Hand-over note after the visit to a firm that rents out machine-loading cells.

They need a sealed six-axis robot arm, standing on a floor stand, for loading, transfer and deburring. Renters are rough with the units, and each moves to a new site every few weeks. With their sister branches they would take 400 a year.

- Payload 25 kg with gripper, its centre up to 100 mm ahead of the flange and 100 mm off its axis.
- Reach 1,882 mm from base axis to wrist centre; 300° of swing at the base.
- Speeds of at least 180, 160 and 240°/s at base, shoulder and elbow, then 360, 360 and 600°/s at the wrist.
- Repeatability ±0.1 mm.
- Two shifts a day in coolant and chips, 5 to 40 °C, IP67.
- At most 280 kg, and 650 mm across, to pass their store's cage gate.
- Tool face to ISO 9409-1-50-4-M6. A 24 mm bundle of hoses must reach its centre, with four double-acting air functions at 6 bar. Machine doors tear off anything that hangs outside, so nothing may.
- Their stands have four M16 threads, 30 mm deep, on a 300 mm square. Their fork brackets take four M12 screws a side, 130 x 66 mm apart.
- The control cabinet exists: 200 V servo amplifiers on a 2.5 kVA three-phase supply.
- Units wait in store for up to three months without power and must still know their position.
- Any motor must be changeable at the depot with the links left bolted together.

Works cost: below €15,000 without the cabinet.

We can use what any robot builder has: sheet-metal and welding shops, moulders, turning, grinding and gear cutting, machining centres, foundries of all usual kinds, platers and painters, extruders, and the drive and bearing trade.

**Design reasoning**

**1. Loads at the corners of the brief**

Reach splits into 150 mm from base axis to shoulder, an 880 mm lower arm, and a forearm of 835 mm set 170 mm above the elbow: 150 + 880 + √(835² + 170²) = 1,882 mm. I estimate the moving links at 38 kg (lower arm), 30 (elbow), 16 (forearm) and 6 (wrist). With everything level:

- Shoulder: 9.81 × (25×1.96 + 6×1.75 + 16×1.43 + 30×0.95 + 38×0.42) ≈ 1,240 N m.
- Elbow: 9.81 × (25×1.08 + 6×0.87 + 16×0.56 + 30×0.07) ≈ 420 N m.
- Wrist bend and forearm roll: 25×9.81×√(0.208² + 0.1²), plus 3 for the wrist, ≈ 60 N m. Tool roll: 25 N m.
- Base axis: no gravity torque, but about 220 kg m² to swing.

**2. Getting the cables past the joints**

An outside hose pack is cheapest, but a door will tear it off. Hollow reducers at shoulder and elbow need more than 32 mm of clear bore for the harness, and push the elbow motor off its axis into another gear stage. I choose solid reducers on the far side and two hollow bridges on the near side. The harness enters and leaves the lower arm on the joint axes. The cost aim settles this: two castings with lids instead of two large hollow reducers. The width becomes 276 + 288 = 564 mm.

**3. A hollow base axis**

A motor on the axis would block the harness. The 1.8 kW motor therefore stands 102 mm off centre in the base and drives a hollow cycloidal reducer, 79/23 × 36.75 = 126:1. A sleeve with a 60 mm bore keeps grease from the cables. The reducer's own bearings carry the arm: 1,240 + 115×9.81×0.15 ≈ 1,410 N m of tilt against 2,450 allowed.

**4. Shoulder and elbow drives**

On the shoulder reducer alone (102.81:1), a 12 N m motor gives about 12×102.81×0.79 = 975 N m, which is too little. A 33:23 gear stage raises the ratio to 147.5. Meshing pinion and wheel directly puts them 56 mm apart, and the motor's 110 mm pilot bore would cut into the 37 mm seat of the input bearing. An idler moves the motor out to 150 mm. The elbow needs no such stage, so its motor sits on the axis.

| Axis | Gravity, N m | Drive rated / peak, N m | Reducer rated, N m | Speed, °/s | Motor, rpm | Brake / gravity |
|---|---|---|---|---|---|---|
| J1 base | 0 | 868 / 2,220 | 980 | 210 | 4,420 | – |
| J2 shoulder | 1,240 | 1,400 / 3,730 | 1,600 | 185 | 4,550 | 2.4 |
| J3 elbow | 420 | 465 / 1,390 | 600 | 270 | 4,600 | 1.9 |
| J4 forearm roll | 60 | 70 / 245 | supplier to confirm | 420 | 5,130 | 1.6 |
| J5 wrist bend | 60 | 76 / 178 | supplier to confirm | 420 | 5,600 | 1.7 |
| J6 tool roll | 25 | 46 / 127 | supplier to confirm | 672 | 5,600 | 2.6 |

J1's peak gives 2,220/220 ≈ 10 rad/s² at full reach. The three main motors are good for 5,000 rpm. The wrist motors are ordered for 6,000, since moving J5 adds up to 70 rpm at J6's motor, which makes 5,670.

**5. A wrist with a hole through it**

Wrist motors behind the elbow need nested shafts through the forearm axis, just where the cables must pass. I put the J5 and J6 motors in the forearm, so that only cables and air cross J4. Belts of 900 and 700 mm run in the two cheeks of the fork. J5 has a strain-wave unit in one cheek and a ball bearing in the other. J6 is driven through a mitre pair into a hollow strain-wave unit, which leaves a 27 mm bore.

The mitre gears run at 0.032 m × 586 rad/s ≈ 19 m/s, so they dip in oil. Eight M8 screws at 20 kN hold the forearm by friction: 8×20,000×0.15×0.036 = 860 N m against J4's 245. At J5, six give 400 against 178.

All three wrist motors are the same 400 W type. Cycloidal and strain-wave units are chosen for their small backlash, which ±0.1 mm needs.

**6. Iron below, aluminium above**

Base and turret are ductile iron: it is over twice as stiff as aluminium, and its weight loads neither shoulder nor elbow. Beyond the shoulder everything cast is A356. In iron those castings would weigh 2.6 times as much and break both the 280 kg limit and J2's torque.

The lower arm is a closed box with walls of 10 to 16 mm and three hand holes, for stiffness in twist. Milled from solid it needs a billet of 238 × 1,117 × 128 mm, 91 kg, and no cutter reaches all of the box's inside. Die casting cannot core it either, and 16 dies are hard to pay off at 400 a year. Sand casting with cores wins on cost.

**7. Coolant outside, grease inside**

Lids and motor cups sit on 1 mm nitrile gaskets drawn down to 0.8 mm. The arm's two large lip seals run on hardened stainless rings, pressed onto the bridges. Metal joints round sealed rooms get flange sealant.

**8. Rough renters**

J1, J2 and J3 have urethane buffers on tough steel pins. A pin is meant to bend before its seat gives, and can then be drawn by its thread and replaced. M12 bosses on both sides of the base take the fork brackets.

**9. Harness, air and memory**

At J1, 0.9 m of free cable takes 170°, or 190°/m. At J4, 0.77 m takes 190°, or 250°/m. The cables are rated for 360°/m. Four valves in the forearm feed eight ports. The user's hoses run along the outside of the forearm, enter a 40 mm tube and pass between the fork's cheeks into the wrist. A 5.2 Ah battery at under 1 mA keeps the encoders counting for at least 5,200 h, about 216 days.

**Making**

- 18 sand castings, two in iron and 16 in A356: 1 to 2° of draft on most walls, 2.5 mm of stock on most machined faces. Seats that share a shaft are bored in one set-up or from the finished first seat.
- Gears: tempered 42CrMo4, hobbed last and nitrided, so that no quench distorts them.
- Shafts, sleeves and tool flange: turned. Pulleys: turned aluminium with milled grooves.
- Plates and the motor bracket: laser-cut S235, one of them bent. Gaskets: cut from sheet. Stop blocks: milled from flat bar.
- Bought: motors with brakes and encoders, reducers, mitre gears, belts, bearings, seals, valves, plugs, screws.

**Assembly and service**

1. Fit the J1 motor into the base from below. Press the sleeve into the turret, bolt the reducer under it and lower the whole on.
2. Fit the J2 reducer, gear cover and motor, then the lower arm.
3. Build the elbow with its J3 and J4 drives at the bench, and hang it on the arm.
4. Add forearm, wrist, tool flange, then the J5 and J6 motors and belts.
5. Thread and clamp the harness as the bridges go on, and close the covers.
6. Fill with grease and oil, test for leaks, zero the axes.

J2 and J3 motors come out under their cups, J4's through the elbow's side opening, J5's and J6's under the forearm covers. J1's needs the arm lifted off its stand. Before any motor comes out, the links and gripper beyond it must be slung or propped, since the brake leaves with the motor.

**Check against the brief**

The hose cover called for below is not yet in the model that follows; its release waits for that cover, for the sums and tests still open below, and for the cabinet's speed monitor and delayed stop relay.

| Target | Verdict |
|---|---|
| 25 kg at the stated offset | Not yet shown: rated torque exceeds gravity by 160 N m at J2 but only 45 at J3, with estimated link masses. The links must be weighed, and the motors' load over a work cycle and their heat in closed cups at 40 °C worked out; J4 to J6 to be tested once the supplier has confirmed their reducers' ratings, to which the amplifiers must limit the peaks |
| Reach 1,882 mm | Met |
| Swing 300° | Met: 340° |
| Speeds | Met by ratio at all six axes, within the 5,000 and 6,000 rpm that the motors are ordered for; J2's lifts at full reach to be tested on the cabinet's supply |
| ±0.1 mm | To be tested |
| Two shifts, 5 to 40 °C | To be tested |
| IP67 | To be tested |
| 280 kg | Met: 250 kg |
| 650 mm across | Met: 564 mm |
| Tool face; 24 mm bundle | Tool face met; the bundle fits the 27 mm bore, but its bend at both ends of J5's travel is to be tested |
| Four air functions | Met: eight ports |
| Nothing hanging outside | Missed for the tool's hoses: about 300 mm of them lies outside, along the forearm; the arm's own harness is inside. A rigid cover over ports, hoses and tube mouth, with an opening for the valves' exhaust between them, must be screwed to the forearm; its height and its clearance from the lower arm have to be worked out |
| Stand and fork brackets | Met; bolts enter the stand 27 mm |
| 200 V, 2.5 kVA | Voltage met; supply to be tested, average and peaks: motor ratings add up to 7.3 kW, and lifting at full reach and speed takes 1,240 × 3.23 ≈ 4.0 kW at J2 alone, but a supply's kVA are for steady load. From level to upright takes 1,240 J and 90/185 ≈ 0.49 s, so lifting and lowering without a pause averages 1,240 / 0.98 ≈ 1.3 kW before losses and ramps |
| Three months without power | Met with a fresh battery: 216 days of storage in all, so it needs changing after about two long waits |
| Motor change | Access met; to be tested with the harness in place |
| €15,000 | Not costed: prices for drives, castings and machining at 400 a year must be added up before release; served by solid reducers, sand castings and one wrist motor type |

Weak spots that stay open:

- An emergency stop at J2's peak torque, 32 N m at its motor, would tilt the J1 bearings with an estimated 32×147.5/0.79 + 170 + 500 ≈ 6,640 N m, since gear losses help to brake, against 4,900 allowed for a moment. The controller must limit J2's acceleration at full reach. In an emergency stop J2's amplifier caps its motor at 20 N m. With losses that is 20×147.5/0.79 ≈ 3,730 N m at the shoulder; weight and braking force, 150 mm ahead of the base axis, add 170 and 260, which makes 4,160. The cap lengthens the stop: without the losses' help, and with about 230 kg m² to brake, rotor included, (20×147.5 − 1,240)/230 ≈ 7.4 rad/s² takes 0.44 s and 40°. So the cabinet must get a safety relay that cuts the power and closes the brakes only after 0.6 s. The load when a power cut drops the brake at speed is to be checked.
- J1's ramps must last 0.25 s or more, in an emergency stop too, to spare the corner of the elbow's side opening.
- An overrun at up to half speed bends a stop pin, which must then be changed with its buffer; a full-speed crash is not covered. The cabinet must get a safety-rated monitor that holds J1 to J3 below half speed near their stops; the slow zones have to be worked out, and it may need dearer encoders.
- On a stand, with J1 beyond +110°, J2 must stay under 140° or the arm hits the connector box.
- Moving J5 also turns J6, which the controller must take out.

design.py (build123d, millimetres) builds the pieces and their assembly, and ends with product, the parts list, where each made piece names the folder of its shop programs. Its other words: bodies: what moves as one, the first standing still; joins: how the copies of a body hold; joints: a tree, each at 0 in the pose drawn; couples: gears, screws, belts and cables; cables: drawn only; order: each copy with the way it comes from, and how far; show: about six seconds of the product at work; stands: false if it is held, hung or bolted down; mounted: what a wall, door or bench holds; yearly: how many are made in a year; spec: the ratings, loads, sizes and flows of such a product; drives: what moves each axis; tools: tool points with their payload; tolerances: datums, sizes and fits that matter, by piece. Part 1 of 5:

FILE: design.py
"""Sealed six-axis industrial robot arm: 25 kg payload, 1,882 mm reach, hollow wrist."""

import math
from collections import namedtuple
from functools import cache

from build123d import *


# ---------------------------------------------------------------- axes
J2_FORWARD, J2_HEIGHT = 150, 540
ARM_LENGTH = 880
ELBOW_RISE = 170
FOREARM_LENGTH = 835
WRIST_LENGTH = 108
J2 = (-J2_FORWARD, J2_HEIGHT)
MOUNT = Pos(0, 0, 27)  # the top of the user's stand; the floor bolts go this far into it
SHOULDER = MOUNT * Pos(-J2_FORWARD, 0, J2_HEIGHT)
ELBOW = SHOULDER * Pos(0, 0, ARM_LENGTH)
WRIST = ELBOW * Pos(-FOREARM_LENGTH, 0, ELBOW_RISE)

# ---------------------------------------------------------------- shop sizes
STOCK = 2.5  # on the faces of castings that are machined
DRAFT = 2
LEAD_IN = 0.5
EDGE_BREAK = 0.35  # on the cut edges that a hand meets
GASKET, SQUEEZED = 1, 0.8  # 60 Shore A, drawn down by 1.2 N m on M4 and 2.5 N m on M5, with thread lock
PITCH = {3: 0.5, 4: 0.7, 5: 0.8, 6: 1, 8: 1.25, 10: 1.5, 12: 1.75, 16: 2}
TAP_DRILL = {3: 2.5, 4: 3.3, 5: 4.2, 6: 5, 8: 6.8, 10: 8.5, 12: 10.2, 16: 14}
CLEARANCE = {3: 3.4, 4: 4.5, 5: 5.5, 6: 6.6, 8: 9, 10: 11, 12: 13.5, 16: 18}
COUNTERBORE = {3: 6.5, 4: 8, 5: 10, 6: 11, 8: 15, 10: 18, 12: 20, 16: 33}
HEAD = {3: (5.5, 2.5), 4: (7, 3), 5: (8.5, 4), 6: (10, 5), 8: (13, 6), 10: (16, 8), 12: (18, 10), 16: (24, 14)}  # ISO 4762: head, key
BUTTON_HEAD = {4: (7.6, 2.5), 5: (9.5, 3), 6: (10.5, 4), 8: (14, 5)}  # ISO 7380: head, key
FLAT_HEAD, FLAT_HEAD_SUNK = 2.24, 0.1  # ISO 10642: head by thread; how far it lies under the face
RING_ROOM, RING_SQUEEZED = 1.33, 0.8  # width and depth of an O-ring's groove, by its cord
NEAR, FAR, TOP, UNDER, FRONT, REAR = (0, -1, 0), (0, 1, 0), (0, 0, 1), (0, 0, -1), (-1, 0, 0), (1, 0, 0)
CENTRE, SEAM = (0, 0), 53
Hub = namedtuple("Hub", "u v r")  # a circle in an outline; a plain (u, v, r) is a corner with its radius
Cut = namedtuple("Cut", "kind side level points d depth more", defaults=((), 0, 0, None))


def polar(r, angle, centre=CENTRE):
    return centre[0] + r * math.cos(math.radians(angle)), centre[1] + r * math.sin(math.radians(angle))


def bolt_circle(d, count, first=0, centre=CENTRE):
    return [polar(d / 2, first + 360 * k / count, centre) for k in range(count)]


def both(*points):
    """Each point and its mirror image across the first axis."""
    return [(u, way * v) for u, v in points for way in (1, -1)]


def spot(side, level, at=CENTRE):
    """The point at this level along a side's axis; at gives the other two of x, y, z."""
    place = list(at)
    place.insert([abs(c) for c in side].index(1), level)
    return Vector(*place)


def seat(side, level, at=CENTRE, turn=0):
    """A place whose z looks out of that side."""
    return Plane(spot(side, level, at), x_dir=(0, 1, 0) if side[0] else (1, 0, 0), z_dir=side).location * Rot(0, 0, turn)


def seats(side, level, points, link=MOUNT):
    return [link * seat(side, level, at) for at in points]


# ---------------------------------------------------------------- outlines and sculpted bodies
def heading(a, b):
    """The direction of the tangent from circle a to circle b; a hollow has a negative radius."""
    return math.atan2(b[1] - a[1], b[0] - a[0]) - math.asin((b[2] - a[2]) / math.dist(a[:2], b[:2]))


def circles(outline):
    """The circle of each hub and corner of an outline, which runs anticlockwise."""
    pegs = [c if isinstance(c, Hub) else (*c[:2], 0) for c in outline]
    found = []
    for k, corner in enumerate(outline):
        if not isinstance(corner, Hub):
            come, go = heading(pegs[k - 1], pegs[k]), heading(pegs[k], pegs[(k + 1) % len(pegs)])
            half = math.remainder(go - come, math.tau) / 2
            r = math.copysign(corner[2], half)
            corner = (*polar(r / math.cos(half), math.degrees(come + half) + 90, corner), r)
        found.append(tuple(corner))
    return found


def arcs(outline, inset=0):
    """Start, middle and end of each arc of an outline, set in by inset."""
    rings = [(u, v, r - inset) for u, v, r in circles(outline)]
    found = []
    for k, ring in enumerate(rings):
        come, go = heading(rings[k - 1], ring), heading(ring, rings[(k + 1) % len(rings)])
        sweep = (go - come) % math.tau if ring[2] > 0 else -((come - go) % math.tau)
        found.append([polar(ring[2], math.degrees(come + sweep * t) - 90, ring) for t in (0, 0.5, 1)])
    return found


def contour(outline, level=0, inset=0, side=NEAR):
    """An outline as a wire of arcs and lines."""
    bends = [[spot(side, level, p) for p in arc] for arc in arcs(outline, inset)]
    pairs = zip(bends, bends[1:] + bends[:1])
    return Wire([edge for a, b in pairs for edge in (Edge.make_three_point_arc(*a), Edge.make_line(a[2], b[0]))])


def shrunk(outline, inset):
    return [Hub(u, v, r - inset) for u, v, r in circles(outline)]


def mixed(first, last, share):
    """The outline that lies this far from one outline toward another with the same corners."""
    rows = [[p + (q - p) * share for p, q in zip(a, b)] for a, b in zip(first, last)]
    return [Hub(*row) if isinstance(a, Hub) else tuple(row) for a, row in zip(first, rows)]


def box_outline(u0, v0, u1, v1, r):
    return [(u0, v0, r), (u1, v0, r), (u1, v1, r), (u0, v1, r)]


def prism(outline, start, end, inset=0, side=NEAR):
    return Solid.extrude(Face(contour(outline, start, inset, side)), spot(side, end - start))


def lofted(*runs):
    """A solid whose skin is lofted through each run of wires; the runs follow one another."""
    faces = [face for run in runs for face in Shell.make_loft(run, ruled=len(run) == 2).faces()]
    return Solid(Shell([Face(runs[0][0]), *faces, Face(runs[-1][-1])]))


def rise(outline, rim, top, edge=(0, 0), inset=0, side=NEAR, flat=None, cone=0, draft=DRAFT):
    """The runs of a drafted wall from rim to top that ends in a rounded edge (width, height), or sweeps in to the outline flat.
    cone, from 0 to 1, straightens that edge from a full round toward a bevel."""
    way, (width, height) = math.copysign(1, top - rim), edge
    lean = (abs(top - rim) - height) * math.tan(math.radians(draft))
    wall = [contour(outline, rim, inset, side), contour(outline, top - way * height, inset + lean, side)]
    if not height:
        return [wall]
    crown, knee = [wall[1]], max(cone, 0.06)
    for t in (0.16, 0.33, 0.5, 0.67, 0.84, 1):
        pull = 2 * t * (1 - t) * 0.75
        across, up = ((pull * c + t * t) / ((1 - t) ** 2 + pull + t * t) for c in (knee, 0.96))
        crown.append(contour(mixed(outline, flat or outline, across), top - way * height * (1 - up), inset + lean + (0 if flat else width * across), side))
    return [wall, crown]


def dome(outline, rim, top, edge=(0, 0), **shape):
    return lofted(*rise(outline, rim, top, edge, **shape))


def slab(outline, start, parting, end, edges=(0, 0), **shape):
    """A body that is widest at the parting and drafted to both sides, with a radius on each outer edge."""
    back, forth = (rise(outline, parting, level, (r, r), **shape) for level, r in zip((start, end), edges))
    return lofted(*[run[::-1] for run in back[::-1]], *forth)


def flare(first, last, start, end, inset=0):
    """A trumpet from one outline to another that has the same corners."""
    return lofted([contour(mixed(first, last, 0.7 * t**3 + 0.3 * t), start + (end - start) * t, inset + 2 * (1 - t)) for t in (0, 0.2, 0.4, 0.6, 0.8, 1)])


def turned(profile, side=TOP, at=CENTRE):
    """A solid of revolution about an axis along that side, from points (radius, level) or (radius, level, corner radius)."""
    points = [spot(side, p[1], polar(p[0], SEAM, at)) for p in profile]
    section = Face(Wire.make_polygon(points))
    for point, p in zip(points, profile):
        if len(p) > 2:
            section = section.fillet_2d(p[2], [section.vertices().sort_by_distance(point)[0]])
    return Solid.revolve(section, 360, Axis(spot(side, 0, at), side))


def rod(d, start, end, side=TOP, at=CENTRE, bore=0):
    return turned([(bore / 2, start), (d / 2, start), (d / 2, end), (bore / 2, end)], side, at)


def boss(d, root, tip, side=NEAR, at=CENTRE, edge=0, draft=DRAFT):
    """A drafted boss, d across at its tip."""
    foot = d / 2 + abs(tip - root) * math.tan(math.radians(draft))
    return turned([(0, root), (foot, root), (d / 2, tip, edge) if edge else (d / 2, tip), (0, tip)], side, at)


def block(x, y, z):
    return Solid.make_box(x[1] - x[0], y[1] - y[0], z[1] - z[0], Plane((x[0], y[0], z[0])))


def blended(body, *others):
    """A body with others (body, radius) joined on, each with a fillet along its seam."""
    for other, radius in others:
        whole = body.fuse(other)
        body = whole.fillet(radius, new_edges(body, other, combined=whole)).solid()
    return body


def plan(outline, inset=0):
    """An outline as a flat face."""
    if len(outline) == 1:
        return Face(Wire.make_circle(outline[0].r - inset, Plane((*outline[0][:2], 0))))
    return Face(contour(outline, 0, inset, TOP))


def eased(*profile):
    """A profile of points (radius, height), with a chamfer at each that has a third size."""
    points = []
    for k, (r, z, *chamfer) in enumerate(profile):
        neighbours = profile[k - 1][:2], profile[(k + 1) % len(profile)][:2]
        shares = [(n, chamfer[0] / math.dist((r, z), n)) for n in neighbours] if chamfer else [((r, z), 0)]
        points += [(r + (n[0] - r) * share, z + (n[1] - z) * share) for n, share in shares]
    return points


def section(profile):
    """Half the section of a turned piece."""
    return Face(Wire.make_polygon([(*polar(r, SEAM), z) for r, z in profile]))


def ring(bore, d, start, end, chamfer=0):
    more = [chamfer] if chamfer else []
    return eased((bore / 2, start, *more * bool(bore)), (d / 2, start, *more), (d / 2, end, *more), (bore / 2, end, *more * bool(bore)))


# ---------------------------------------------------------------- machined features; each is open toward its side
def faced(side, level):
    return Cut("face", side, level)


def pocket(side, floor, outline):
    return Cut("pocket", side, floor, more=outline)


def bored(side, floor, d, at=CENTRE, mouth=None):
    """A round recess; one with a mouth is an H7 seat with a lead-in at that level."""
    return Cut("bore", side, floor, [at], d, more=mouth)


def spigot(side, floor, d, around, tip, at=CENTRE):
    """A round pilot with a lead-in at its tip, cleared out to the diameter around."""
    return Cut("spigot", side, floor, [at], d, abs(tip - floor), around)


def drilled(side, level, points, d, depth):
    return Cut("drill", side, level, points, d, depth)


def reamed(side, level, points, d, depth):
    return Cut("ream", side, level, points, d, depth)


def tapped(side, level, points, size, depth):
    return Cut("tap", side, level, points, size, depth)


def sunk(side, floor, points, d):
    return Cut("sink", side, floor, points, d)


def spot_faced(side, floor, points, d, depth=STOCK):
    return Cut("sink", side, floor, points, d, depth)


def countersink(size):
    return FLAT_HEAD * size + 2 * FLAT_HEAD_SUNK


def countersunk(side, level, points, size, depth):
    return Cut("countersink", side, level, points, size, depth)


def ring_groove(side, level, at, bore, cord):
    """The groove of an O-ring in a face."""
    return Cut("ring_groove", side, level - sum(side) * RING_SQUEEZED * cord, [at], bore, more=round(bore + 2 * RING_ROOM * cord))


def beyond(outline, at, by):
    """The nearest point that lies this far outside an outline."""
    return tuple(contour(outline, 0, -by, TOP).closest_points((*at, 0))[0])[:2]


def notched(side, floor, points, d, outline):
    """Screw seats that open toward the nearest edge of an outline."""
    return Cut("notch", side, floor, points, d, more=[beyond(outline, at, d / 2) for at in points])


def deep_faced(side, floor, at, depth, d=0, outline=None):
    """A pad or a round recess, far down in a hollow."""
    return Cut("deep_face", side, floor, [at], d, depth, outline)


def back_faced(side, level, d, width):
    """The back of a wall, cut through its bore with a disc cutter of this width."""
    return Cut("back_face", side, level, [CENTRE], d, width)


def opposite(side):
    return tuple(-c for c in side)


def screwed(side, head, points, size, grip, d=None):
    """Seats for cap screws whose heads lie at that level, and their clearance holes, drilled from the joint face."""
    joint = head - sum(side) * grip
    return [sunk(side, head, points, d or COUNTERBORE[size]), drilled(opposite(side), joint, points, CLEARANCE[size], grip + 0.3)]


def drill_point(d):
    return d / 2 / math.tan(math.radians(59))


def cutters(cuts, reach=400):
    """The rooms that these features clear."""
    rooms = []
    for kind, side, level, points, d, depth, more in cuts:
        out, r = sum(side), d / 2
        if kind == "face":
            rooms.append(prism(box_outline(-2000, -2000, 2000, 2000, 1), level, level + out * reach, side=side))
            continue
        if kind == "notch":
            rooms += [prism([Hub(*at, r), Hub(*mouth, r)], level, level + out * reach, side=side) for at, mouth in zip(points, more)]
            continue
        if kind in ("pocket", "deep_face") and more:
            rooms.append(prism(more, level, level + out * reach, side=side))
            continue
        if kind == "spigot":
            profile = [(r, 0), (more / 2, 0), (more / 2, reach), (r - LEAD_IN, reach), (r - LEAD_IN, depth), (r, depth - LEAD_IN)]
        elif kind == "bore" and more is not None:
            high = abs(more - level)
            profile = [(0, 0), (r, 0), (r, high - LEAD_IN), (r + LEAD_IN, high), (r + LEAD_IN, reach), (0, reach)]
        elif kind == "tap":
            core, under = TAP_DRILL[d], depth + 3 * PITCH[d]
            profile = [(0, -under - drill_point(core)), (core / 2, -under), (core / 2, -depth), (r, -depth), (r, 4), (0, 4)]
        elif kind == "ream":
            core, under = d - 0.2, depth + 1.5
            profile = [(0, -under - drill_point(core)), (core / 2, -under), (core / 2, -depth), (r, -depth), (r, 4), (0, 4)]
        elif kind == "ring_groove":
            profile = [(r, 0), (more / 2, 0), (more / 2, 4), (r, 4)]
        elif kind == "countersink":
            hole, mouth = CLEARANCE[d] / 2, countersink(d) / 2
            profile = [(0, -depth - drill_point(2 * hole)), (hole, -depth), (hole, hole - mouth), (mouth, 0), (mouth, 4), (0, 4)]
        elif kind == "back_face":
            profile = [(0, -depth), (r, -depth), (r, 0), (0, 0)]
        elif kind == "drill":
            profile = [(0, -depth - drill_point(d)), (r, -depth), (r, 4), (0, 4)]
        else:
            profile = [(0, 0), (r, 0), (r, reach), (0, reach)]
        rooms += [turned([(a, level + out * b) for a, b in profile], side, at) for at in points]
    return rooms


def machine(cuts):
    """Takes each feature off the part that is being built."""
    for cut in cuts:
        add(cutters([cut]), mode=Mode.SUBTRACT, clean=False)


def grease_ways(places, size, depth):
    """Drills from each place to a grease room, and taps the mouth for a plug."""
    for way in cutters([tapped(TOP, 0, [CENTRE], size, 2 * size), drilled(TOP, 0, [CENTRE], TAP_DRILL[size], depth)]):
        add([place * way for place in places], mode=Mode.SUBTRACT, clean=False)


# ---------------------------------------------------------------- motors, reducers, gears and belts
Motor = namedtuple("Motor", "square flange frame brake encoder cap spigot circle screw shaft shoulder tip key end plug plug_turn plug_tilt", defaults=(0, 0))
J1_SERVO = Motor(130, 12, 104, 40, 35, 76, 110, 145, 8, 22, 6, 25.5, 6, 6, 32, plug_tilt=180)
J2_SERVO = J1_SERVO._replace(frame=140, plug_turn=-24, plug_tilt=0)
J3_SERVO = Motor(100, 10, 112, 34, 30, 64, 95, 115, 8, 19, 6, 34, 6, 6, 23)
WRIST_SERVO = Motor(60, 6, 72, 32, 22, 52, 50, 70, 5, 14, 18, 31.5, 5, 5, 12)
SIGNAL_PLUG, PLUG_THREAD = 12, 6
Cycloidal = namedtuple("Cycloidal", "flange thick spigot pilot body front back carrier face crank sun bore")
J1_RV = Cycloidal(264, 20, 213, 6, 200, 48, 4, 180, 56, 66, 91, 72)
J2_RV = Cycloidal(238, 22, 202, 19, 190, 22, -36, 170, 34, 46, 32, 18)
J3_RV = Cycloidal(183, 17, 151, 15, 144, 17, -32, 128, 27, 33, 30, 16)
J1_RATIO, J2_RATIO, J3_RATIO, THROW = 36.75, 102.81, 102.17, 1.2
Wave = namedtuple("Wave", "flange flange_z front front_z back back_z output output_z race roller cup hub bore seat seat_z key")
J4_WAVE = Wave(132, (0, 16), 112, 22, 102, -36, 100, (0, 30), 100, 8, 82, 50, 36, 46, (-77, -63), 6)
J5_WAVE = Wave(114, (-8, 0), 92, 9, 84, -17, 76, (2, 16), 76, 2.75, 63, 20, 0, 14, (-31.5, -18), 5)
J6_WAVE = Wave(104, (0, 10), 96, 31, 84, -8, 88, (18, 38), 78, 5, 63, 44, 31, 38, (-27, -13), 5)
J4_RATIO, J5_RATIO, J6_RATIO = 50, 80, 50
SHAFT_SETBACK, SHAFT_GAP = 4, 0.5  # a hollow unit's input shaft runs through its output and ends just under that face, where an anvil can back it
CARRIER_THREAD, OUTPUT_THREAD = 20, {4: 7.5, 8: 12}
Pin = namedtuple("Pin", "d length shank")  # a diamond pin, and how much of it is pressed in
LARGE_PIN, SMALL_PIN = Pin(6, 16, 8.5), Pin(4, 10, 5.5)
OUTPUT_PINS = {J1_RV: (66, 0), J2_RV: (68, 0), J3_RV: polar(48, 120), J4_WAVE: polar(38, 22.5), J5_WAVE: (22, 0), J6_WAVE: (38, 0)}  # clock each link on its reducer
GREASE_HOLE, J1_OUTLET, J2_OUTLET_R, J2_OUTLET_TURN, J3_OUTLET = 6, (-28, -36), 69, 120, (50, 0)  # through the carriers: grease leaves beyond the reducer that it has filled
Gear = namedtuple("Gear", "module teeth start end bore key web recess", defaults=(0, 0))
PINION, J1_WHEEL = Gear(2, 23, 9, 28, 22, 6, 20, 30), Gear(2, 79, 0, 16, 86, 10, 9, 120)
J2_IDLER, J2_WHEEL = Gear(2, 47, 0, 17, 46.98, 0), Gear(2, 33, 0, 17, 28, 8)
PINION_HUB, BACKLASH = 36, 0.12
J1_WHEEL_FACE, J2_WHEEL_FACE = -25, -72
IDLER_BEARING, IDLER_SHOULDER, IDLER_WASHER, IDLER_SEAT = (20, 47, 14), 41, (20, 28, 2), 5  # 6204; DIN 988
IDLER_HUB = (56, -1.2, 20)  # holds the bearing between its shoulder and a circlip
Circlip = namedtuple("Circlip", "groove width thick back end lug hole gap")
IDLER_CLIP = Circlip(49.5, 1.85, 1.75, 4.4, 2.4, 6.4, 2.5, 12)  # DIN 472, 47 x 1.75
IDLER_GROOVE = (IDLER_CLIP.groove, IDLER_BEARING[2], IDLER_BEARING[2] + IDLER_CLIP.width)
MOTOR_RING = 1.5  # the cord of the O-ring round a main motor's spigot
MITRE, MITRE_FACE, MITRE_SHIM, MITRE_WASHER = Gear(2, 32, 29, 43, 14, 5), 11, (14.1, 19, 1), (5.5, 18, 3)
KEYWAY = {5: 2.3, 6: 2.8, 8: 3.3, 10: 3.3}  # DIN 6885: depth in the hub
BELT_PITCH, BELT_WIDTH, BELT_BACK, CORD = 5, 9, 1.6, 0.57  # HTD 5M
GROOVE_R, GROOVE_DEPTH, GROOVE_FLANK, TOOTH_R = 1.65, 2.16, 6, 0.48  # HTD 5M
J4_TEETH, WRIST_TEETH = (30, 44), 40
PULLEY_FLANGE, PULLEY_LIP, PULLEY_WIDTH, FLANGE_SHEET = 2, 3.5, 14, 3.42
SMALL_FLANGE = 50  # passes through the J4 belt when the motor is lifted
END_WASHER, MOTOR_SHEET = (28, 4.76), 6.35
PRESS, FIRM_FIT, DRIVE_FIT = 0.02, 0.04, 0.06  # interference of H7/p6, H7/s6 and H7/u6
SHRINK_FIT = 0.1  # interference of H7/x6: an aluminium hub stays tight on a hot steel shaft
FIT, PILOT_FIT = 0.03, 0.06  # play of H7/g6 and H7/f7


def motor_screws(motor, centre=CENTRE):
    return bolt_circle(motor.circle, 4, 45, centre)


def centres(first, second):
    return first.module * (first.teeth + second.teeth) / 2


def motor_ring(motor):
    """Bore and cord of the O-ring under a motor's flange."""
    return motor.spigot + 1, MOTOR_RING


def shifted(points, by):
    return [(u + by[0], v + by[1], *rest) for u, v, *rest in points]


# ---------------------------------------------------------------- base (origin: the mounting face, on J1)
FOOT, FOOT_THICK, FLOOR_BOLT_SQUARE = 360, 20, 300
FLOOR_BOLTS = both((FLOOR_BOLT_SQUARE / 2, FLOOR_BOLT_SQUARE / 2), (-FLOOR_BOLT_SQUARE / 2, FLOOR_BOLT_SQUARE / 2))
FLOOR_WASHER, FLOOR_BOLT = (17, 30, 3), 50
FLOOR_PINS = both((-116, 164), (116, 164))
DRUM_R, DRUM_WALL, BASE_TOP = 158, 10, 231
LIFT_BOSSES, LIFT_FACE = [(x, z) for x in (-65, 65) for z in (42, 108)], 171
BOX_HALF, BOX_LOW, BOX_HIGH, BOX_FRONT, BOX_REAR = 96, 12, 221, 191, 251
BOX_OUTLINE = box_outline(-BOX_HALF, BOX_LOW, BOX_HALF, BOX_HIGH, 17)
BOX_WINDOW = box_outline(-78, 30, 78, 182, 14)
BOX_SCREWS = [(y, z) for y in (-86, 86) for z in (26, 86, 147, 207)]
BOX_ROOM = [(74, 17, 4), Hub(86, 26, -7), (91, 40, 4), (91, 71, 4), Hub(86, 86, -7), (91, 101, 4), (91, 132, 4), Hub(86, 147, -7), (91, 162, 4),
            (91, 193, 4), Hub(86, 207, -7), (74, 216, 4)]
BOX_ROOM += [Hub(-c.u, c.v, c.r) if isinstance(c, Hub) else (-c[0], *c[1:]) for c in BOX_ROOM[::-1]]
PLATE, LOCKNUT = 4.76, 5
SOCKETS, SOCKET_THREAD, AIR_INLET, AIR_THREAD = [(-45, 50), (-45, 95)], 25, (-45, 135), 16
POWER_AT, POWER_FLANGE, POWER_CUTOUT, POWER_HIGH = (35, 88), (43, 140, 4.5), (35, 112), 29  # a bulkhead housing of size 24B
POWER_SCREWS, SOCKET_BACK = both((-16, 65), (16, 65)), 18
BOARD, BOARD_AT, BOARD_HOLES, STANDOFF = (76, 36, 1.6), (-32, 180), both((-33, 13), (33, 13)), (5.4, 12)
BOARD_CORNER, BOARD_HOLE = 2, 3.2
BATTERY, BATTERY_AT, BATTERY_SCREWS = (56, 32, 17), (42, 180), both((0, 21))
BASE_PLUG, BASE_PLUG_FACE = (0, 38), -161
J1_MOTOR, J1_MOTOR_FACE = (centres(J1_WHEEL, PINION), 0), 189
J1_DECK, J1_PAN, J1_SEAL = 213, 203, (68, 82, 7)
CENTRE_BEARING, CENTRE_BEARING_SEAT, CENTRE_BOSS = (80, 100, 10), 202, (114, 210)  # 6816
CENTRE_RELIEF, CENTRE_GROOVE = (93, 1.5), 2.5  # shoulder and seal stand clear of the turning inner ring, which hangs on its balls
J1_SEAL_SEAT = CENTRE_BEARING_SEAT - CENTRE_RELIEF[1] - J1_SEAL[2]
J1_CASE_SCREWS = [polar(121, angle) for angle in range(48, 313, 24)]
J1_STOP_FACE, J1_STOP_SCREWS, J1_STOP_GRIP = 224, both((183, 28)), 6.5
J1_STOP, J1_STOP_POST = ((174, 202), 76, 15), (24, 27)  # a foot between two shoulders of the base, and its post
HATCH = [Hub(0, 0, 149), (122, -86, 20), (184, -86, 14), (184, 86, 14), (122, 86, 20)]
HATCH_WINDOW = [Hub(0, 0, 134), (115, -70, 12), (171, -70, 8), (171, 70, 8), (115, 70, 12)]
HATCH_SCREWS = [polar(141, angle) for angle in range(48, 313, 24)] + both((128, 78), (174, 76), (177, 25))
HATCH_FACE, SHEET = 8, 3.04
J1_INLET, J1_INLET_FACE, J1_INLET_BOSS = (12, 218), DRUM_R + 7, 20  # a flat boss on the far side, between two of the case's screws
J1_GREASE_IN, J1_INLET_WAY, J1_OUTLET_WAY = seat(FAR, J1_INLET_FACE, J1_INLET), (10, 78), (10, 74)
EARTH_LUG = (9.5, 1, 8, 11)  # ring, its thickness, place and height of the barrel
BASE_EARTH, BOX_EARTH, BOX_EARTH_FACE, PLATE_EARTH = (-62, 200), (0, 26), 217, (-2, 125)
J1_ZERO, ZERO_HOLE = (-28, -140), 8  # a gauge pin drops through the turret into the base
J1_BUSH, J4_BUSH, BUSH_RIM = (52, 10), (30, 12), 2

# ---------------------------------------------------------------- turret (origin: the mounting face, on J1)
SKIRT_R, SKIRT_LOW, TURRET_TOP = 172, 233, 372
J1_CARRIER_TOP, TURRET_FLOOR = BASE_TOP + J1_RV.face, 314
J1_CARRIER_SCREWS = [polar(73, post + step) for post in (60, 180, 300) for step in (-20, 0, 20)]
LUG_LOW, J1_BUFFER, J1_BUFFER_SEAT = 252.5, (-189, 0), 260
J2_LUG_SCOOP = 187  # the radius that is left free for the arm's stop lug
J2_CASE_FACE, GEAR_CASE_FACE, J2_MOTOR_FACE = -28, 46, 60
J2_CASE_SCREWS, J2_CASE_GRIP, GEAR_COVER_GRIP = bolt_circle(219, 12, 15), 13, 7
J2_MOTOR_ANGLE = -24
J2_IDLER_AXIS = polar(centres(J2_WHEEL, J2_IDLER), J2_MOTOR_ANGLE, J2)
J2_MOTOR = polar(centres(J2_IDLER, PINION), J2_MOTOR_ANGLE, J2_IDLER_AXIS)
J2_LEADS, J2_LEADS_D = (74, 436), 40  # the duct and this hole pass the motor's 35 mm plug
J2_DUCT, J2_DUCT_X = [(-13, 335, 3), (27, 335, 3), (27, 409, 10), (42, 424, 3), (42, 450, 3), (-13, 450, 16)], (55, 95)
GEAR_CASE = [Hub(*J2, 113), (-96, 390, 40), (109, 390, 36), (109, 490, 60), (73, 569, 40)]
GEAR_ROOM = [Hub(*J2, 96), Hub(*J2_MOTOR, 68)]
GEAR_CASE_SCREWS = [polar(104, angle, J2) for angle in (75, 120, 165, 210, 255)] + [(-66, 402), (62, 404), (70, 506), (-30, 594)]
GEAR_CASE_PINS = [polar(104, 142, J2), (84, 482)]
GREASE_PLUGS, GREASE_PLUG_FACE = [polar(50, angle, J2_MOTOR) for angle in (66, -114)], -24  # a vent and the inlet
J2_CUP = [(-88, 404, 28), (95, 404, 22), (95, 486, 46), (64, 554, 28), (-88, 554, 28)]
J2_CUP_SCREWS, J2_CUP_END, J2_CUP_GRIP = [(-95, 446), (-95, 512), (-13, 561), (87, 521), (102, 440), (8, 397)], 288, 8
PEDESTAL = [Hub(*J2, 116), (-176, 392, 90), (-186, 286, 14), (128, 286, 14), (96, 470, 70)]
STOP_HIGH, STOP_SCREWS = 20, [(-15, 0), (15, 0)]
STOP_DOWEL, STOP_DOWEL_SEAT = (12, 24), 14  # takes the blow
J2_STOP_R, J2_STOPS, J2_BUFFER = 136, (126, 63), polar(138, 252)
J2_ZERO = polar(J2_STOP_R, 95)  # a gauge pin goes through the turret into the arm
J2_STOP_LUG = [Hub(*polar(80, 100, J2), 14), Hub(*polar(J2_STOP_R, J2_STOPS[1] - 7, J2), 15), Hub(*polar(60, 95, J2), 92), Hub(*polar(J2_STOP_R, J2_STOPS[0] + 7, J2), 15)]
BRIDGE_PAD, BRIDGE_FOOT_GRIP = -112, 14
BRIDGE_FOOT = [(-2, 366, 20), (6, 277, 26), (108, 277, 34), (136, 366, 24)]
BRIDGE_WAY, BRIDGE_WAY_D, BRIDGE_RING = (62, 333), 44, (50, 3)
BRIDGE_FOOT_SCREWS = [(33, 303), (91, 304), (22, 344), (102, 343)]
BRIDGE_PINS, SEALING_WASHER = [(14, 323), (110, 323)], (6.7, 11, 1)
J1_OUTLET_HEIGHT, NOTCH_FLOOR = 300, BRIDGE_PAD + 2
J1_GREASE_OUT = seat(NEAR, NOTCH_FLOOR, (J1_OUTLET[0], J1_OUTLET_HEIGHT))
TURRET_NOTCH = [(-78, 420, 20), (-46, 266, 40), (260, 266, 20), (260, 420, 20)]

# ---------------------------------------------------------------- shoulder bridge (origin: on J2)
FROM_J2 = (J2_FORWARD, -J2_HEIGHT)
ARM_FACE, BRIDGE_HUB, BRIDGE_BACK, BRIDGE_TIP = -182, -184, -202, -166
SHOULDER_OUTLINE = [Hub(0, 0, 116), (82, -144, 150), (154, -266, 40), (262, -266, 42), (298, -190, 34), (164, -100, 210)]
SHOULDER_FLAT = [Hub(0, 0, 68), (104, -110, 170), (180, -232, 18), (232, -234, 18), (246, -202, 15), (124, -106, 220)]
FOOT_FLARE = [(96, -141, 24), (156, -264, 34), (260, -264, 39), (296, -179, 22)]
SHOULDER_JOINT, SHOULDER_CROWN = -213, -276
SHOULDER_SCREWS = [polar(106, angle) for angle in (52, 116, 180, 240)] + [(39, -116), (104, -165), (141, -220), (218, -256), (277, -200), (236, -161), (162, -98), (118, -11)]
SHOULDER_SEAL, SHOULDER_CLIP = (160, 190, 12), (104, -104)
TRACK_WALL, TRACK_FIT, TRACK_LEAD_IN = 5, 0.08, (2, 7)  # the hardened rings that the bridges' seals run on

# ---------------------------------------------------------------- lower arm (origin: on J2)
ARM_BACK, ARM_WALL, ARM_LAND = -92, 10, 16
J3 = (0, ARM_LENGTH)
ARM_OUTLINE = [Hub(0, 0, 114), (68, 150, 350), (49, 560, 2600), (62, 790, 160), Hub(*J3, 85), (-77, 720, 600), (-133, 380, 2200)]
HAND_HOLES = [Hub(-29, 290, 35), Hub(-25, 455, 33), Hub(-19, 620, 35)]  # between them the arm is a closed box
ARM_COVER_OUTLINE = [(-117, 93, 34), (8, 165, 240), (58, 265, 50), (46, 560, 2500), (54, 697, 24), (-66, 764, 52), (-121, 370, 1500)]
ARM_COVER_CROWN = -199
ARM_COVER_SCREWS = [(-32, 719), (-76, 610), (31, 610), (-80, 524), (28, 524), (-80, 414), (28, 414), (-105, 256), (37, 262), (-94, 137)]
ARM_COVER_TAPS = [(-44, 624), (6, 624), (-78, 374), (-78, 303)]
J2_HUB_FACE, J2_CARRIER_FACE, J2_HUB_INSIDE = -54, J2_CASE_FACE - J2_RV.face, -80
J3_CASE_FACE = -45
J3_HUB_FACE, J3_CARRIER_FACE, J3_HUB_INSIDE = -65, J3_CASE_FACE - J3_RV.face, -87
J2_CARRIER_SCREWS = [polar(68, post + step) for post in (60, 180, 300) for step in (-33, -11, 11, 33)]
J3_CARRIER_SCREWS = [polar(48, post + step) for post in (60, 180, 300) for step in (-28, 0, 28)]
ZERO_PIN, J3_BUFFER, J2_LUG_FACE, J3_LUG_FACE = polar(113, 169), polar(118, 238), J2_HUB_FACE, -68
J3_LUG_FACING = 80  # across, round the buffer: the stop blocks pass over a cut face
ARM_CLIPS, ARM_CLIP_FACE = [(-22, 290), (-15, 455)], -110
CLIP_BORE, CLIP_BAND, CLIP_TAB = 32, 2, 26
J2_WASHER, J3_WASHER, ARM_EARTH = (13, 24, 2.5), (10.5, 20, 2), polar(68, 240)  # ISO 7089, 300 HV
J2_LUG = box_outline(-67, -152, 10, -80, 16)
J2_GREASE_OUT, J2_GREASE_WAY = Rot(0, -J2_OUTLET_TURN, 0) * seat(REAR, 107.5, (-71, 0)), (8, 40)
J3_GREASE_OUT = seat(REAR, 80, (J3_CARRIER_FACE - 7.5, ARM_LENGTH))
HUB_RELIEF, FIXTURE_HOLES, FIXTURE_HOLE = (56, 6), bolt_circle(32, 3, 90), 8.5  # in each hub: they clamp the casting while it is machined

# ---------------------------------------------------------------- elbow (origin: on J3)
J3_MOTOR_FACE, DRUM_END, J3_DRUM_R = 28, 104, 100
J3_CASE_SCREWS, J3_CASE_GRIP = bolt_circle(167, 12, 15), 10
J3_CUP_SCREWS, J3_CUP_END, J3_CUP_GRIP = bolt_circle(182, 6, 30), 222, 40
J3_STOP_R, J3_STOPS = 107, (128, 78)
J3_DOWEL_BOSS = (20, J3_CASE_FACE + STOP_DOWEL_SEAT + 4)  # across, and its end in the J4 motor's bay
J3_GREASE, J3_GREASE_WAY = [Rot(0, angle, 0) * seat(REAR, J3_DRUM_R + 0.5, (3, 0)) for angle in (-20, 45)], (8, 32)  # a vent and the inlet
J3_LEADS, J3_LEADS_WINDOW = polar(88, 100), (40, 31, 62)  # passes the motor's 26 mm plug
J4 = (0, ELBOW_RISE)
J4_SEAM, J4_CASE_FACE, J4_MOTOR_FACE, J4_PIPE = -320, -298, -201, (30, 34, 134)
J4_MOTOR = (0, ELBOW_RISE - 84.3)  # a 355 mm belt
J4_BAY = (0, J4_MOTOR[1] - 2)  # leaves the motor room to slide down
J4_CASE_SCREWS, NOSE_R = bolt_circle(122, 12, 15), 73
GAUGE_HOLE = (4, 4)  # on top of the elbow's nose, the forearm's root and the wrist: they take the gauges that zero J4 and J6
ELBOW_SIDE, NECK, BELT_CASE_FRONT = 76, (-206, 163), -248
ELBOW_SPINE = [(-150, 70, 24), Hub(0, 0, 88), (24, 140, 90), (-50, 228, 60), (-150, 228, 24)]
TOP_PADS, TOP_PAD_FACE = (-185, -125), 246
SIDE_COVER, SIDE_COVER_CROWN = box_outline(-246, 96, -38, 236, 24), 92
SIDE_COVER_SCREWS = [(x, z) for x in (-212, -142, -72) for z in (103, 229)] + [(-239, 166), (-45, 166)]
SIDE_RIM, SIDE_WINDOW_CORNER = 14, 28  # the forearm's side loads pass round the window's lower front corner
SIDE_WINDOW = shrunk([(*SIDE_COVER[0][:2], SIDE_RIM + SIDE_WINDOW_CORNER), *SIDE_COVER[1:]], SIDE_RIM)
J4_LEDGE, J4_LEDGE_SCREW_HEIGHT = 50, 124
J4_LEDGE_SCREWS = [(x, J4_LEDGE_SCREW_HEIGHT) for x in (-183, -157)]
ELBOW_OUTLINE = [Hub(0, 0, 88), (-16, 146, 400), Hub(-202, 164, 47), (-114, 66, 120)]
ELBOW_JOINT, ELBOW_CROWN = -212, -258
ELBOW_SCREWS = [(-236, 183), (-207, 126), (-147, 96), (-104, 52), (-78, -14), (-14, -78), (63, -47), (37, 76), (-11, 117), (-80, 157), (-165, 191)]
NECK_FLANGE_R, NECK_FLANGE, NECK_COVE, NECK_WAY = 72, -85, 7, 76
NECK_SCREWS = [polar(64, angle, NECK) for angle in (72, 114, 158, 214, 248, 272)]
NECK_PIN, NECK_DIAMOND = polar(64, 231, NECK), polar(60, 30, NECK)
NECK_RING = (90, 3)
ELBOW_SEAL, ELBOW_CLIP = (110, 130, 12), (-66, 92)
BRIDGE_LUG, BRIDGE_LUG_TURN = (-190, -180), {SHOULDER_SEAL: 15, ELBOW_SEAL: 60}

# ---------------------------------------------------------------- forearm and wrist (origin: the wrist centre)
FOREARM_SIDE, CHEEK_INSIDE, CHEEK_WEB, FOREARM_CROWN, FOREARM_RIM = 74.5, 54, 62, 103, 15
FOREARM_ROOT, ROOT_WALL, FORK_ROOT = FOREARM_LENGTH + J4_SEAM - 3, 13, 182
J4_OUTPUT = FOREARM_LENGTH + J4_CASE_FACE - J4_WAVE.output_z[1]
FOREARM_OUTLINE = [Hub(0, 0, 80), (104, -60, 260), (490, -61, 50), (512, 0, 80), (490, 61, 50), (104, 60, 260)]
FOREARM_SCREWS = both((-62, 36), (15, 70), (109, 54), (181, 53), (281, 53), (380, 53), (460, 52)) + [(499, 0)]
HOSE_WINDOW, HOSE_TUBE = (114, 0), (40, 46)
HOSE_TAPS, HOSE_TAP_SEAT, EXHAUST = both((75, 10)), (10, 1), (335, -20)
AIR_PORTS = [(x, z) for x in (413, 425) for z in (-10, 0, 10, 20)]
J5_MOTOR, J6_MOTOR = (350, 0), (250, 0)  # belts of 900 and 700 mm
MOTOR_PLATE, MOTOR_PLATE_SCREWS = (76, 88), both((-28, 38), (28, 38))
J4_OUTPUT_SCREWS = bolt_circle(72, 8)
# The M8 screws at J4 and J5 are drawn to 20 kN, which puts 146 MPa under their washers; friction then holds 860 and 400 N m
OUTPUT_WASHER, J4_OUTPUT_SEAT, J5_OUTPUT_GRIP = (8.4, 16, 1.6), (91, 6), 9  # ISO 7089, 300 HV
PIPE_HUB, PIPE_HUB_COLLAR = 54, (57, 2.5)  # its bore in the forearm lets in the cutter that faces the screws' seat
PIPE_END_BUSH = (46, 10, 10)  # across, on the pipe, beyond it
FOREARM_FIXTURE_HOLES, FIXTURE_SEAT = both((201, 33), (468, 30)), (18, 57)  # through both webs: they clamp the casting while it is machined
FORK_WALL, FORK_FLAT = 12, box_outline(-45, -46, 45, 46, 12)
J5_CASE_SCREWS, J5_OUTPUT_SCREWS = bolt_circle(104, 10, 18), bolt_circle(44, 6, 30)
CAP_SCREWS, TRUNNION_SCREWS = bolt_circle(105, 6, 30), bolt_circle(80, 6, 30)
CAP_PILOT, TRUNNION_PILOT = 96, 70
VALVES, VALVE_AT, VALVE_SCREWS, VALVE_FACE, PORT_RING = (32, 70, 18), (419, 5), both((0, 29)), -89, (5.5, 1.5)
PORT_PAD = shifted(box_outline(-17, -36, 17, 36, 6), VALVE_AT)
TOOL_SOCKET, TOOL_SOCKET_THREAD = J4_OUTPUT_SCREWS[6], 12
KEY_WAYS = [at for at in J4_OUTPUT_SCREWS if at != TOOL_SOCKET]  # a long key reaches the forearm's screws through these and the socket's hole
WRIST_SIDE, WRIST_R = 52, 60
WRIST_NOSE, J5_OUTPUT = J6_WAVE.output_z[1] + 14 - WRIST_LENGTH, CHEEK_WEB - J5_WAVE.output_z[1]
J6_CASE_SCREWS, J6_OUTPUT_SCREWS = bolt_circle(95, 12, 15), bolt_circle(76, 12, 15)
TOOL_SCREWS, TOOL_PIN = bolt_circle(50, 4, 45), (0, 25)  # ISO 9409-1-50-4-M6
TOOL_PLATE, TOOL_BOSS, TOOL_RECESS, TOOL_PILOT = (90, 8), (63, 14), 31.5, 50
WRIST_SEAL, J6_SLEEVE = (30, 42, 7), (27, 30 - FIT / 2, 161)
SLEEVE_BEARING, SLEEVE_BEARING_SEAT = (30, 42, 7), 47.5  # 6806
# The mitre gears reach 19 m/s, so they dip in thin oil under an air space. Filler, drain, and the level hole for a level wrist
WRIST_OIL, WRIST_OIL_WAY = [seat(side, sum(side) * (WRIST_R + 0.5)) for side in (TOP, UNDER)] + [Rot(0, 20, 0) * seat(REAR, WRIST_R + 0.5, (25, 0))], (6, 16)
INPUT_BEARING, BEVEL_BEARING, CHEEK_BEARING = (25, 37, 7), (15, 28, 7), (40, 52, 7)  # 6805, 6902, 6808
CHEEK_SEAL, BEVEL_SEAL, BEVEL_TRACK = (42, 52, 4), (18, 24, 4), (15, 18, 16.5)
# The bevel shaft's outer rings slide in H7 seats; the shim behind the one on the pulley's side is picked for 0.02 to 0.07 of end play
BEVEL_SHIM, BEVEL_GROOVE = (20, 28, 0.5), 2  # DIN 988
BEVEL_KEYS, BEVEL_KEY = (-7.5, 42.5), (5, 5, 12)
# The stop pins are tough, and bend before their seats give: at J2 with 2.3 times the drive's peak torque, at J1 and J3 with 4 to 5 times.
# An overrun at up to half speed bends the pin, which is then drawn by its thread and changed with its sleeve; faster ones are the controller's to prevent
BUFFER_BORE, BUFFER_LENGTH, ARM_BUFFER_D, J1_BUFFER_D = 19.2, 20, 36, 32
STOP_PIN, STOP_SHANK, J2_STOP_SHANK = 20, (20, 40), (24, 60)
STOP_PIN_THREAD = (8, 12)  # its core hole goes through, and lets the air out of the seat


def stop_screws(r, angle, centre=CENTRE):
    return [polar(u, angle + 90, polar(r, angle, centre)) for u, _ in STOP_SCREWS]


def clip_screw(at, angle):
    return polar(CLIP_TAB, angle, at)


SHOULDER_CLIP_TURN, ELBOW_CLIP_TURN = 45, 52
J2_STOP_SCREWS = [p for angle in J2_STOPS for p in stop_screws(J2_STOP_R, angle, J2)]
J3_STOP_SCREWS = [p for angle in J3_STOPS for p in stop_screws(J3_STOP_R, angle)]
MOTOR_RING_DEPTH, MOTOR_RING_ROOM = RING_SQUEEZED * MOTOR_RING, 4


def pin_seat(side, face, at, shank=STOP_SHANK):
    return bored(side, face - sum(side) * shank[1], shank[0] - FIRM_FIT, at, face)


def dowel_seats(face, r, angles, centre=CENTRE):
    return [bored(NEAR, face + STOP_DOWEL_SEAT, STOP_DOWEL[0], polar(r, angle, centre), face) for angle in angles]


def pin_holes(side, level, points, pin=LARGE_PIN, head=False):
    """For the shanks of diamond pins and dowels, or for their heads."""
    return reamed(side, level, points, pin.d, (pin.length - pin.shank if head else pin.shank) + 0.5)


# ---------------------------------------------------------------- base
@cache
def base_outside():
    reach, high = FOOT / 2, BASE_TOP + STOCK
    drum = turned([(0, 10), (DRUM_R + 13, 10), (DRUM_R + 13, 20), (DRUM_R, 25, 10), (DRUM_R, 214, 20), (DRUM_R + 5, 224), (DRUM_R + 5, high), (0, high)])
    with BuildPart() as base:
        with BuildSketch(Plane.YZ):
            Polygon((-reach, -2), (0, -5.2), (reach, -2), (reach, FOOT_THICK + 1.5), (0, FOOT_THICK + 4.7), (-reach, FOOT_THICK + 1.5), align=None)
        extrude(amount=reach + 10, both=True)
        add(prism([(way * x, way * y, 22) for way in (1, -1) for x, y in ((reach - 2, -reach), (reach + 1.5, 0), (reach - 2, reach))], -10, 40, side=TOP), mode=Mode.INTERSECT)
        add(blended(drum, *[(boss(27, sum(side) * 125, sum(side) * LIFT_FACE, side, at, 1.5, draft=11), 5) for side in (NEAR, FAR) for at in LIFT_BOSSES]))
        add(slab(box_outline(60, -4.5, BOX_FRONT + 4, J1_STOP_FACE + 3.5, 7), -BOX_HALF - 2, 0, BOX_HALF + 2, (2, 2), draft=1.1))
        add(slab(box_outline(150, 205, BOX_FRONT + 3.5, BASE_TOP + 2, 3), -56, 0, 56, draft=1.1))
        add(boss(22, -140, BASE_PLUG_FACE, FRONT, BASE_PLUG))
        add(boss(J1_INLET_BOSS, DRUM_R - DRUM_WALL / 2, J1_INLET_FACE, FAR, J1_INLET, 1))
    return base.part.solid()

@cache
def base_room():
    inner, deck, collar = DRUM_R - DRUM_WALL, J1_MOTOR_FACE + 2, CENTRE_BOSS[1]
    bore, step = CENTRE_BEARING[1] / 2 - STOCK, CENTRE_BEARING_SEAT + STOCK  # the bearing's seat is cored, which keeps its boss thin
    with BuildPart() as room:
        add(turned([(0, 22), (inner, 22, 8), (inner, J1_DECK - 2, 6), (103, J1_DECK - 2), (101, deck), (0, deck)]))
        add(prism(box_outline(33, -69, 175, 69, 8), deck, J1_DECK + 10, side=TOP), mode=Mode.SUBTRACT)
        add(prism(box_outline(60, -88, 175, 88, 8), 24, deck, side=TOP))
        add(prism(shifted(box_outline(-63, -63, 63, 63, 22), J1_MOTOR), J1_MOTOR_FACE - 2, deck + 5, side=TOP), mode=Mode.SUBTRACT)
        add(prism(HATCH_WINDOW, -40, 30, side=TOP))
        add(prism(BOX_WINDOW, 160, BOX_FRONT + 40, side=REAR))
        add(turned([(0, 180), (36, 180), (36, step), (bore, step), (bore, collar), (CENTRE_BOSS[0] / 2, collar, 2), (CENTRE_BOSS[0] / 2, J1_PAN, 2), (89, J1_PAN, 4),
                    (94, BASE_TOP + 40), (0, BASE_TOP + 40)]))
        add(turned([(0, 180), (34, 180), (34, 195), (28, 199), (28, 225, 2), (0, 225)], TOP, J1_MOTOR))
    return room.part.solid()


BASE_CUTS = [
    faced(UNDER, 0), pocket(UNDER, HATCH_FACE, HATCH), tapped(UNDER, HATCH_FACE, HATCH_SCREWS, 4, 8),
    deep_faced(UNDER, J1_MOTOR_FACE, J1_MOTOR, 2, outline=shifted(box_outline(-68, -68, 68, 68, 32), J1_MOTOR)),
    deep_faced(UNDER, J1_MOTOR_FACE + MOTOR_RING_DEPTH, J1_MOTOR, MOTOR_RING_DEPTH, J1_SERVO.spigot + MOTOR_RING_ROOM),
    deep_faced(UNDER, J1_MOTOR_FACE + 5, J1_MOTOR, 5, J1_SERVO.spigot), tapped(UNDER, J1_MOTOR_FACE, motor_screws(J1_SERVO, J1_MOTOR), 8, 17),
    spot_faced(UNDER, J1_DECK, J1_CASE_SCREWS, 22, 2),
    faced(TOP, BASE_TOP), bored(TOP, BASE_TOP - 7, J1_RV.spigot, mouth=BASE_TOP), bored(TOP, CENTRE_BEARING_SEAT, CENTRE_BEARING[1] - PRESS, mouth=CENTRE_BOSS[1]),
    bored(TOP, CENTRE_BEARING_SEAT - CENTRE_RELIEF[1], CENTRE_RELIEF[0]), bored(TOP, J1_SEAL_SEAT, J1_SEAL[1], mouth=CENTRE_BEARING_SEAT - CENTRE_RELIEF[1]),
    drilled(TOP, BASE_TOP, J1_CASE_SCREWS, CLEARANCE[10], 22), reamed(TOP, BASE_TOP, [J1_ZERO], ZERO_HOLE, 10),
    pocket(TOP, J1_STOP_FACE, box_outline(166, -J1_STOP[1] / 2 - PILOT_FIT, 206, J1_STOP[1] / 2 + PILOT_FIT, 7)), tapped(TOP, J1_STOP_FACE, J1_STOP_SCREWS, 8, 15.5),
    spot_faced(TOP, FOOT_THICK, FLOOR_BOLTS, 33, 3), drilled(UNDER, 0, FLOOR_BOLTS, CLEARANCE[16], FOOT_THICK + 4), reamed(UNDER, 0, FLOOR_PINS, 8, 25),
    faced(REAR, BOX_FRONT),
]
BASE_TAPS = [tapped(REAR, BOX_FRONT, BOX_SCREWS + [BASE_EARTH], 5, 11), tapped(FRONT, BASE_PLUG_FACE, [BASE_PLUG], 10, 17),
             *[tapped(side, sum(side) * LIFT_FACE, LIFT_BOSSES, 12, 16) for side in (NEAR, FAR)]]


def make_base():
    with BuildPart() as base:
        add(base_outside())
        add(base_room(), mode=Mode.SUBTRACT)
        machine(BASE_CUTS + BASE_TAPS)
        grease_ways([J1_GREASE_IN], *J1_INLET_WAY)
    return base.part


@cache
def connector_box_casting():
    low, high = BOX_FRONT + SQUEEZED - STOCK, BOX_REAR + STOCK
    with BuildPart() as box:
        add(dome(BOX_OUTLINE, low, high, side=REAR, inset=-1.2, draft=1.1))
        add(dome(BOX_ROOM, low - 1, high + 1, side=REAR, draft=1.1), mode=Mode.SUBTRACT)
        add(dome([Hub(*BOX_EARTH, 7), Hub(BOX_EARTH[0], BOX_LOW + 9, 7)], BOX_EARTH_FACE - 2, high, side=REAR, draft=1.1))
    return box.part.solid()


CONNECTOR_BOX_CUTS = [faced(FRONT, BOX_FRONT + SQUEEZED), drilled(FRONT, BOX_FRONT + SQUEEZED, BOX_SCREWS, 6, 32),
                      spot_faced(FRONT, BOX_EARTH_FACE, [BOX_EARTH], 15, 2), tapped(FRONT, BOX_EARTH_FACE, [BOX_EARTH], 5, 10.5),
                      faced(REAR, BOX_REAR), drilled(REAR, BOX_REAR, BOX_SCREWS, 6, 32)]


def make_connector_box():
    with BuildPart() as box:
        add(connector_box_casting())
        machine(CONNECTOR_BOX_CUTS)
    return box.part


# ---------------------------------------------------------------- turret
def turret_scoop(wall=0):
    return boss(2 * (J2_LUG_SCOOP + wall), -150, wall - 46, at=J2, edge=8 + wall, draft=6)


@cache
def turret_outside():
    low, near = SKIRT_LOW - STOCK, J2_CASE_FACE - STOCK
    cone = turned([(0, low), (SKIRT_R, low), (SKIRT_R, 248, 3), (165, 250, 2), (164, 260, 3), (160, 263, 3), (143, TURRET_TOP - 8, 34), (0, TURRET_TOP)])
    lug = slab([(-209, LUG_LOW, 10), (-130, LUG_LOW, 10), (-130, 326, 10), (-209, 304, 14)], -43, 0, 43, (7, 7))
    flank = turned([(0, low), (164.5, low), (142.5, TURRET_TOP - 9, 34), (0, TURRET_TOP - 1)])
    with BuildPart() as turret:
        add(blended(cone, (slab(PEDESTAL, -24, 0, 36, (12, 12)), 16)))
        add(turret_scoop(), mode=Mode.SUBTRACT)
        add([lug, blended(flank, (lug, 10)) & block((-220, -135), (-70, 70), (LUG_LOW + 9, 338))])
        add(dome(TURRET_NOTCH, -200, NOTCH_FLOOR, (4, 4), inset=-3), mode=Mode.SUBTRACT)
        add(slab(BRIDGE_FOOT, BRIDGE_PAD - STOCK, 0, 22, (0, 14), inset=-5, draft=1.3))
        add(slab(GEAR_CASE, -21, 0, GEAR_CASE_FACE + STOCK, (8, 0), inset=-1.7))
        add(turned([(0, near), (122.5, near), (123.5, 0), (122.5, 4), (105, 9), (0, 9)], NEAR, J2))
        add(slab(J2_STOP_LUG, near, 0, 7, (0, 4)))
    return turret.part.solid()


@cache
def turret_rooms():
    with BuildPart() as lower:
        add(turned([(0, TURRET_FLOOR), (106, TURRET_FLOOR, 6), (116, 268, 6), (147, 268, 8), (133, TURRET_TOP - 19, 24), (0, TURRET_TOP - 12)]))
        add([prism(box_outline(-88, -200, 200, -90, 20), 250, 400, side=TOP), turret_scoop(10)], mode=Mode.SUBTRACT)
        add(turned([(0, 190), (150, 190), (148, 254, 5), (103, 254, 4), (102, J1_CARRIER_TOP - 6, 2), (31, J1_CARRIER_TOP - 6), (31, 320), (0, 320)]))
        add(prism([Hub(*J1_ZERO, 9), Hub(J1_ZERO[0] - 3, J1_ZERO[1] - 15, 9)], SKIRT_LOW - STOCK, 262, side=TOP), mode=Mode.SUBTRACT)
        add(rod(BRIDGE_WAY_D, -150, -82, NEAR, BRIDGE_WAY))
        add(prism(J2_DUCT, *J2_DUCT_X, side=REAR))
        add(rod(J2_LEADS_D, 4, 80, NEAR, J2_LEADS))
        add(prism([(-170, 268, 6), (-120, 268, 6), (-120, 314, 6), (-170, 301, 6)], -31, 31))
        add(prism([(-166, 330, 8), (72, 340, 8), (72, 388, 8), (44, 412, 8), (-30, 396, 60), (-176, 423, 8)], -13, 25))
    with BuildPart() as upper:
        add(rod(193, -70, 12, NEAR, J2))
        add(prism(GEAR_ROOM, -11, 90))
    return lower.part.solid(), upper.part.solid()


TURRET_CUTS = [
    faced(UNDER, SKIRT_LOW), bored(UNDER, J1_CARRIER_TOP, J1_RV.carrier, mouth=J1_CARRIER_TOP - 6),
    bored(UNDER, J1_CARRIER_TOP + 4, 77), bored(UNDER, TURRET_FLOOR + 1, J1_SEAL[0], mouth=J1_CARRIER_TOP + 4),
    tapped(UNDER, J1_CARRIER_TOP, J1_CARRIER_SCREWS, 10, 15.5), pin_holes(UNDER, J1_CARRIER_TOP, [OUTPUT_PINS[J1_RV]]), drilled(UNDER, J1_CARRIER_TOP, [J1_OUTLET], GREASE_HOLE, J1_OUTLET_HEIGHT - J1_CARRIER_TOP),
    sunk(UNDER, J1_BUFFER_SEAT, [J1_BUFFER], J1_BUFFER_D + 1), pin_seat(UNDER, J1_BUFFER_SEAT, J1_BUFFER), reamed(UNDER, SKIRT_LOW, [J1_ZERO], ZERO_HOLE, 40),
    pocket(NEAR, J2_CASE_FACE, [Hub(*J2, 134), Hub(*polar(118, J2_STOPS[1] - 7, J2), 44), Hub(*polar(60, 95, J2), 106), Hub(*polar(118, J2_STOPS[0] + 7, J2), 44)]),
    bored(NEAR, J2_CASE_FACE + 20, J2_RV.spigot, J2, J2_CASE_FACE), tapped(NEAR, J2_CASE_FACE, shifted(J2_CASE_SCREWS, J2) + J2_STOP_SCREWS, 8, 16),
    drilled(NEAR, J2_CASE_FACE, J2_STOP_SCREWS, TAP_DRILL[8], 37),  # through: they also screw the casting down for its far side
    *dowel_seats(J2_CASE_FACE, J2_STOP_R, J2_STOPS, J2), reamed(NEAR, J2_CASE_FACE, shifted([J2_ZERO], J2), 10, 37), pin_holes(NEAR, BRIDGE_PAD, BRIDGE_PINS),
    pocket(NEAR, BRIDGE_PAD, shrunk(BRIDGE_FOOT, -7)), tapped(NEAR, BRIDGE_PAD, BRIDGE_FOOT_SCREWS, 6, 13), ring_groove(NEAR, BRIDGE_PAD, BRIDGE_WAY, *BRIDGE_RING),
    pocket(FAR, GEAR_CASE_FACE, shrunk(GEAR_CASE, -4)), tapped(FAR, GEAR_CASE_FACE, GEAR_CASE_SCREWS, 6, 11), pin_holes(FAR, GEAR_CASE_FACE, GEAR_CASE_PINS),
    tapped(NEAR, GREASE_PLUG_FACE, GREASE_PLUGS, 8, 16),
]


def make_turret():
    with BuildPart() as turret:
        add(turret_outside())
        add(turret_rooms(), mode=Mode.SUBTRACT)
        machine(TURRET_CUTS)
        grease_ways([J1_GREASE_OUT], *J1_OUTLET_WAY)
    return turret.part


@cache
def gear_cover_casting():
    return dome(GEAR_CASE, GEAR_CASE_FACE - STOCK, J2_MOTOR_FACE + STOCK, (3, 6))
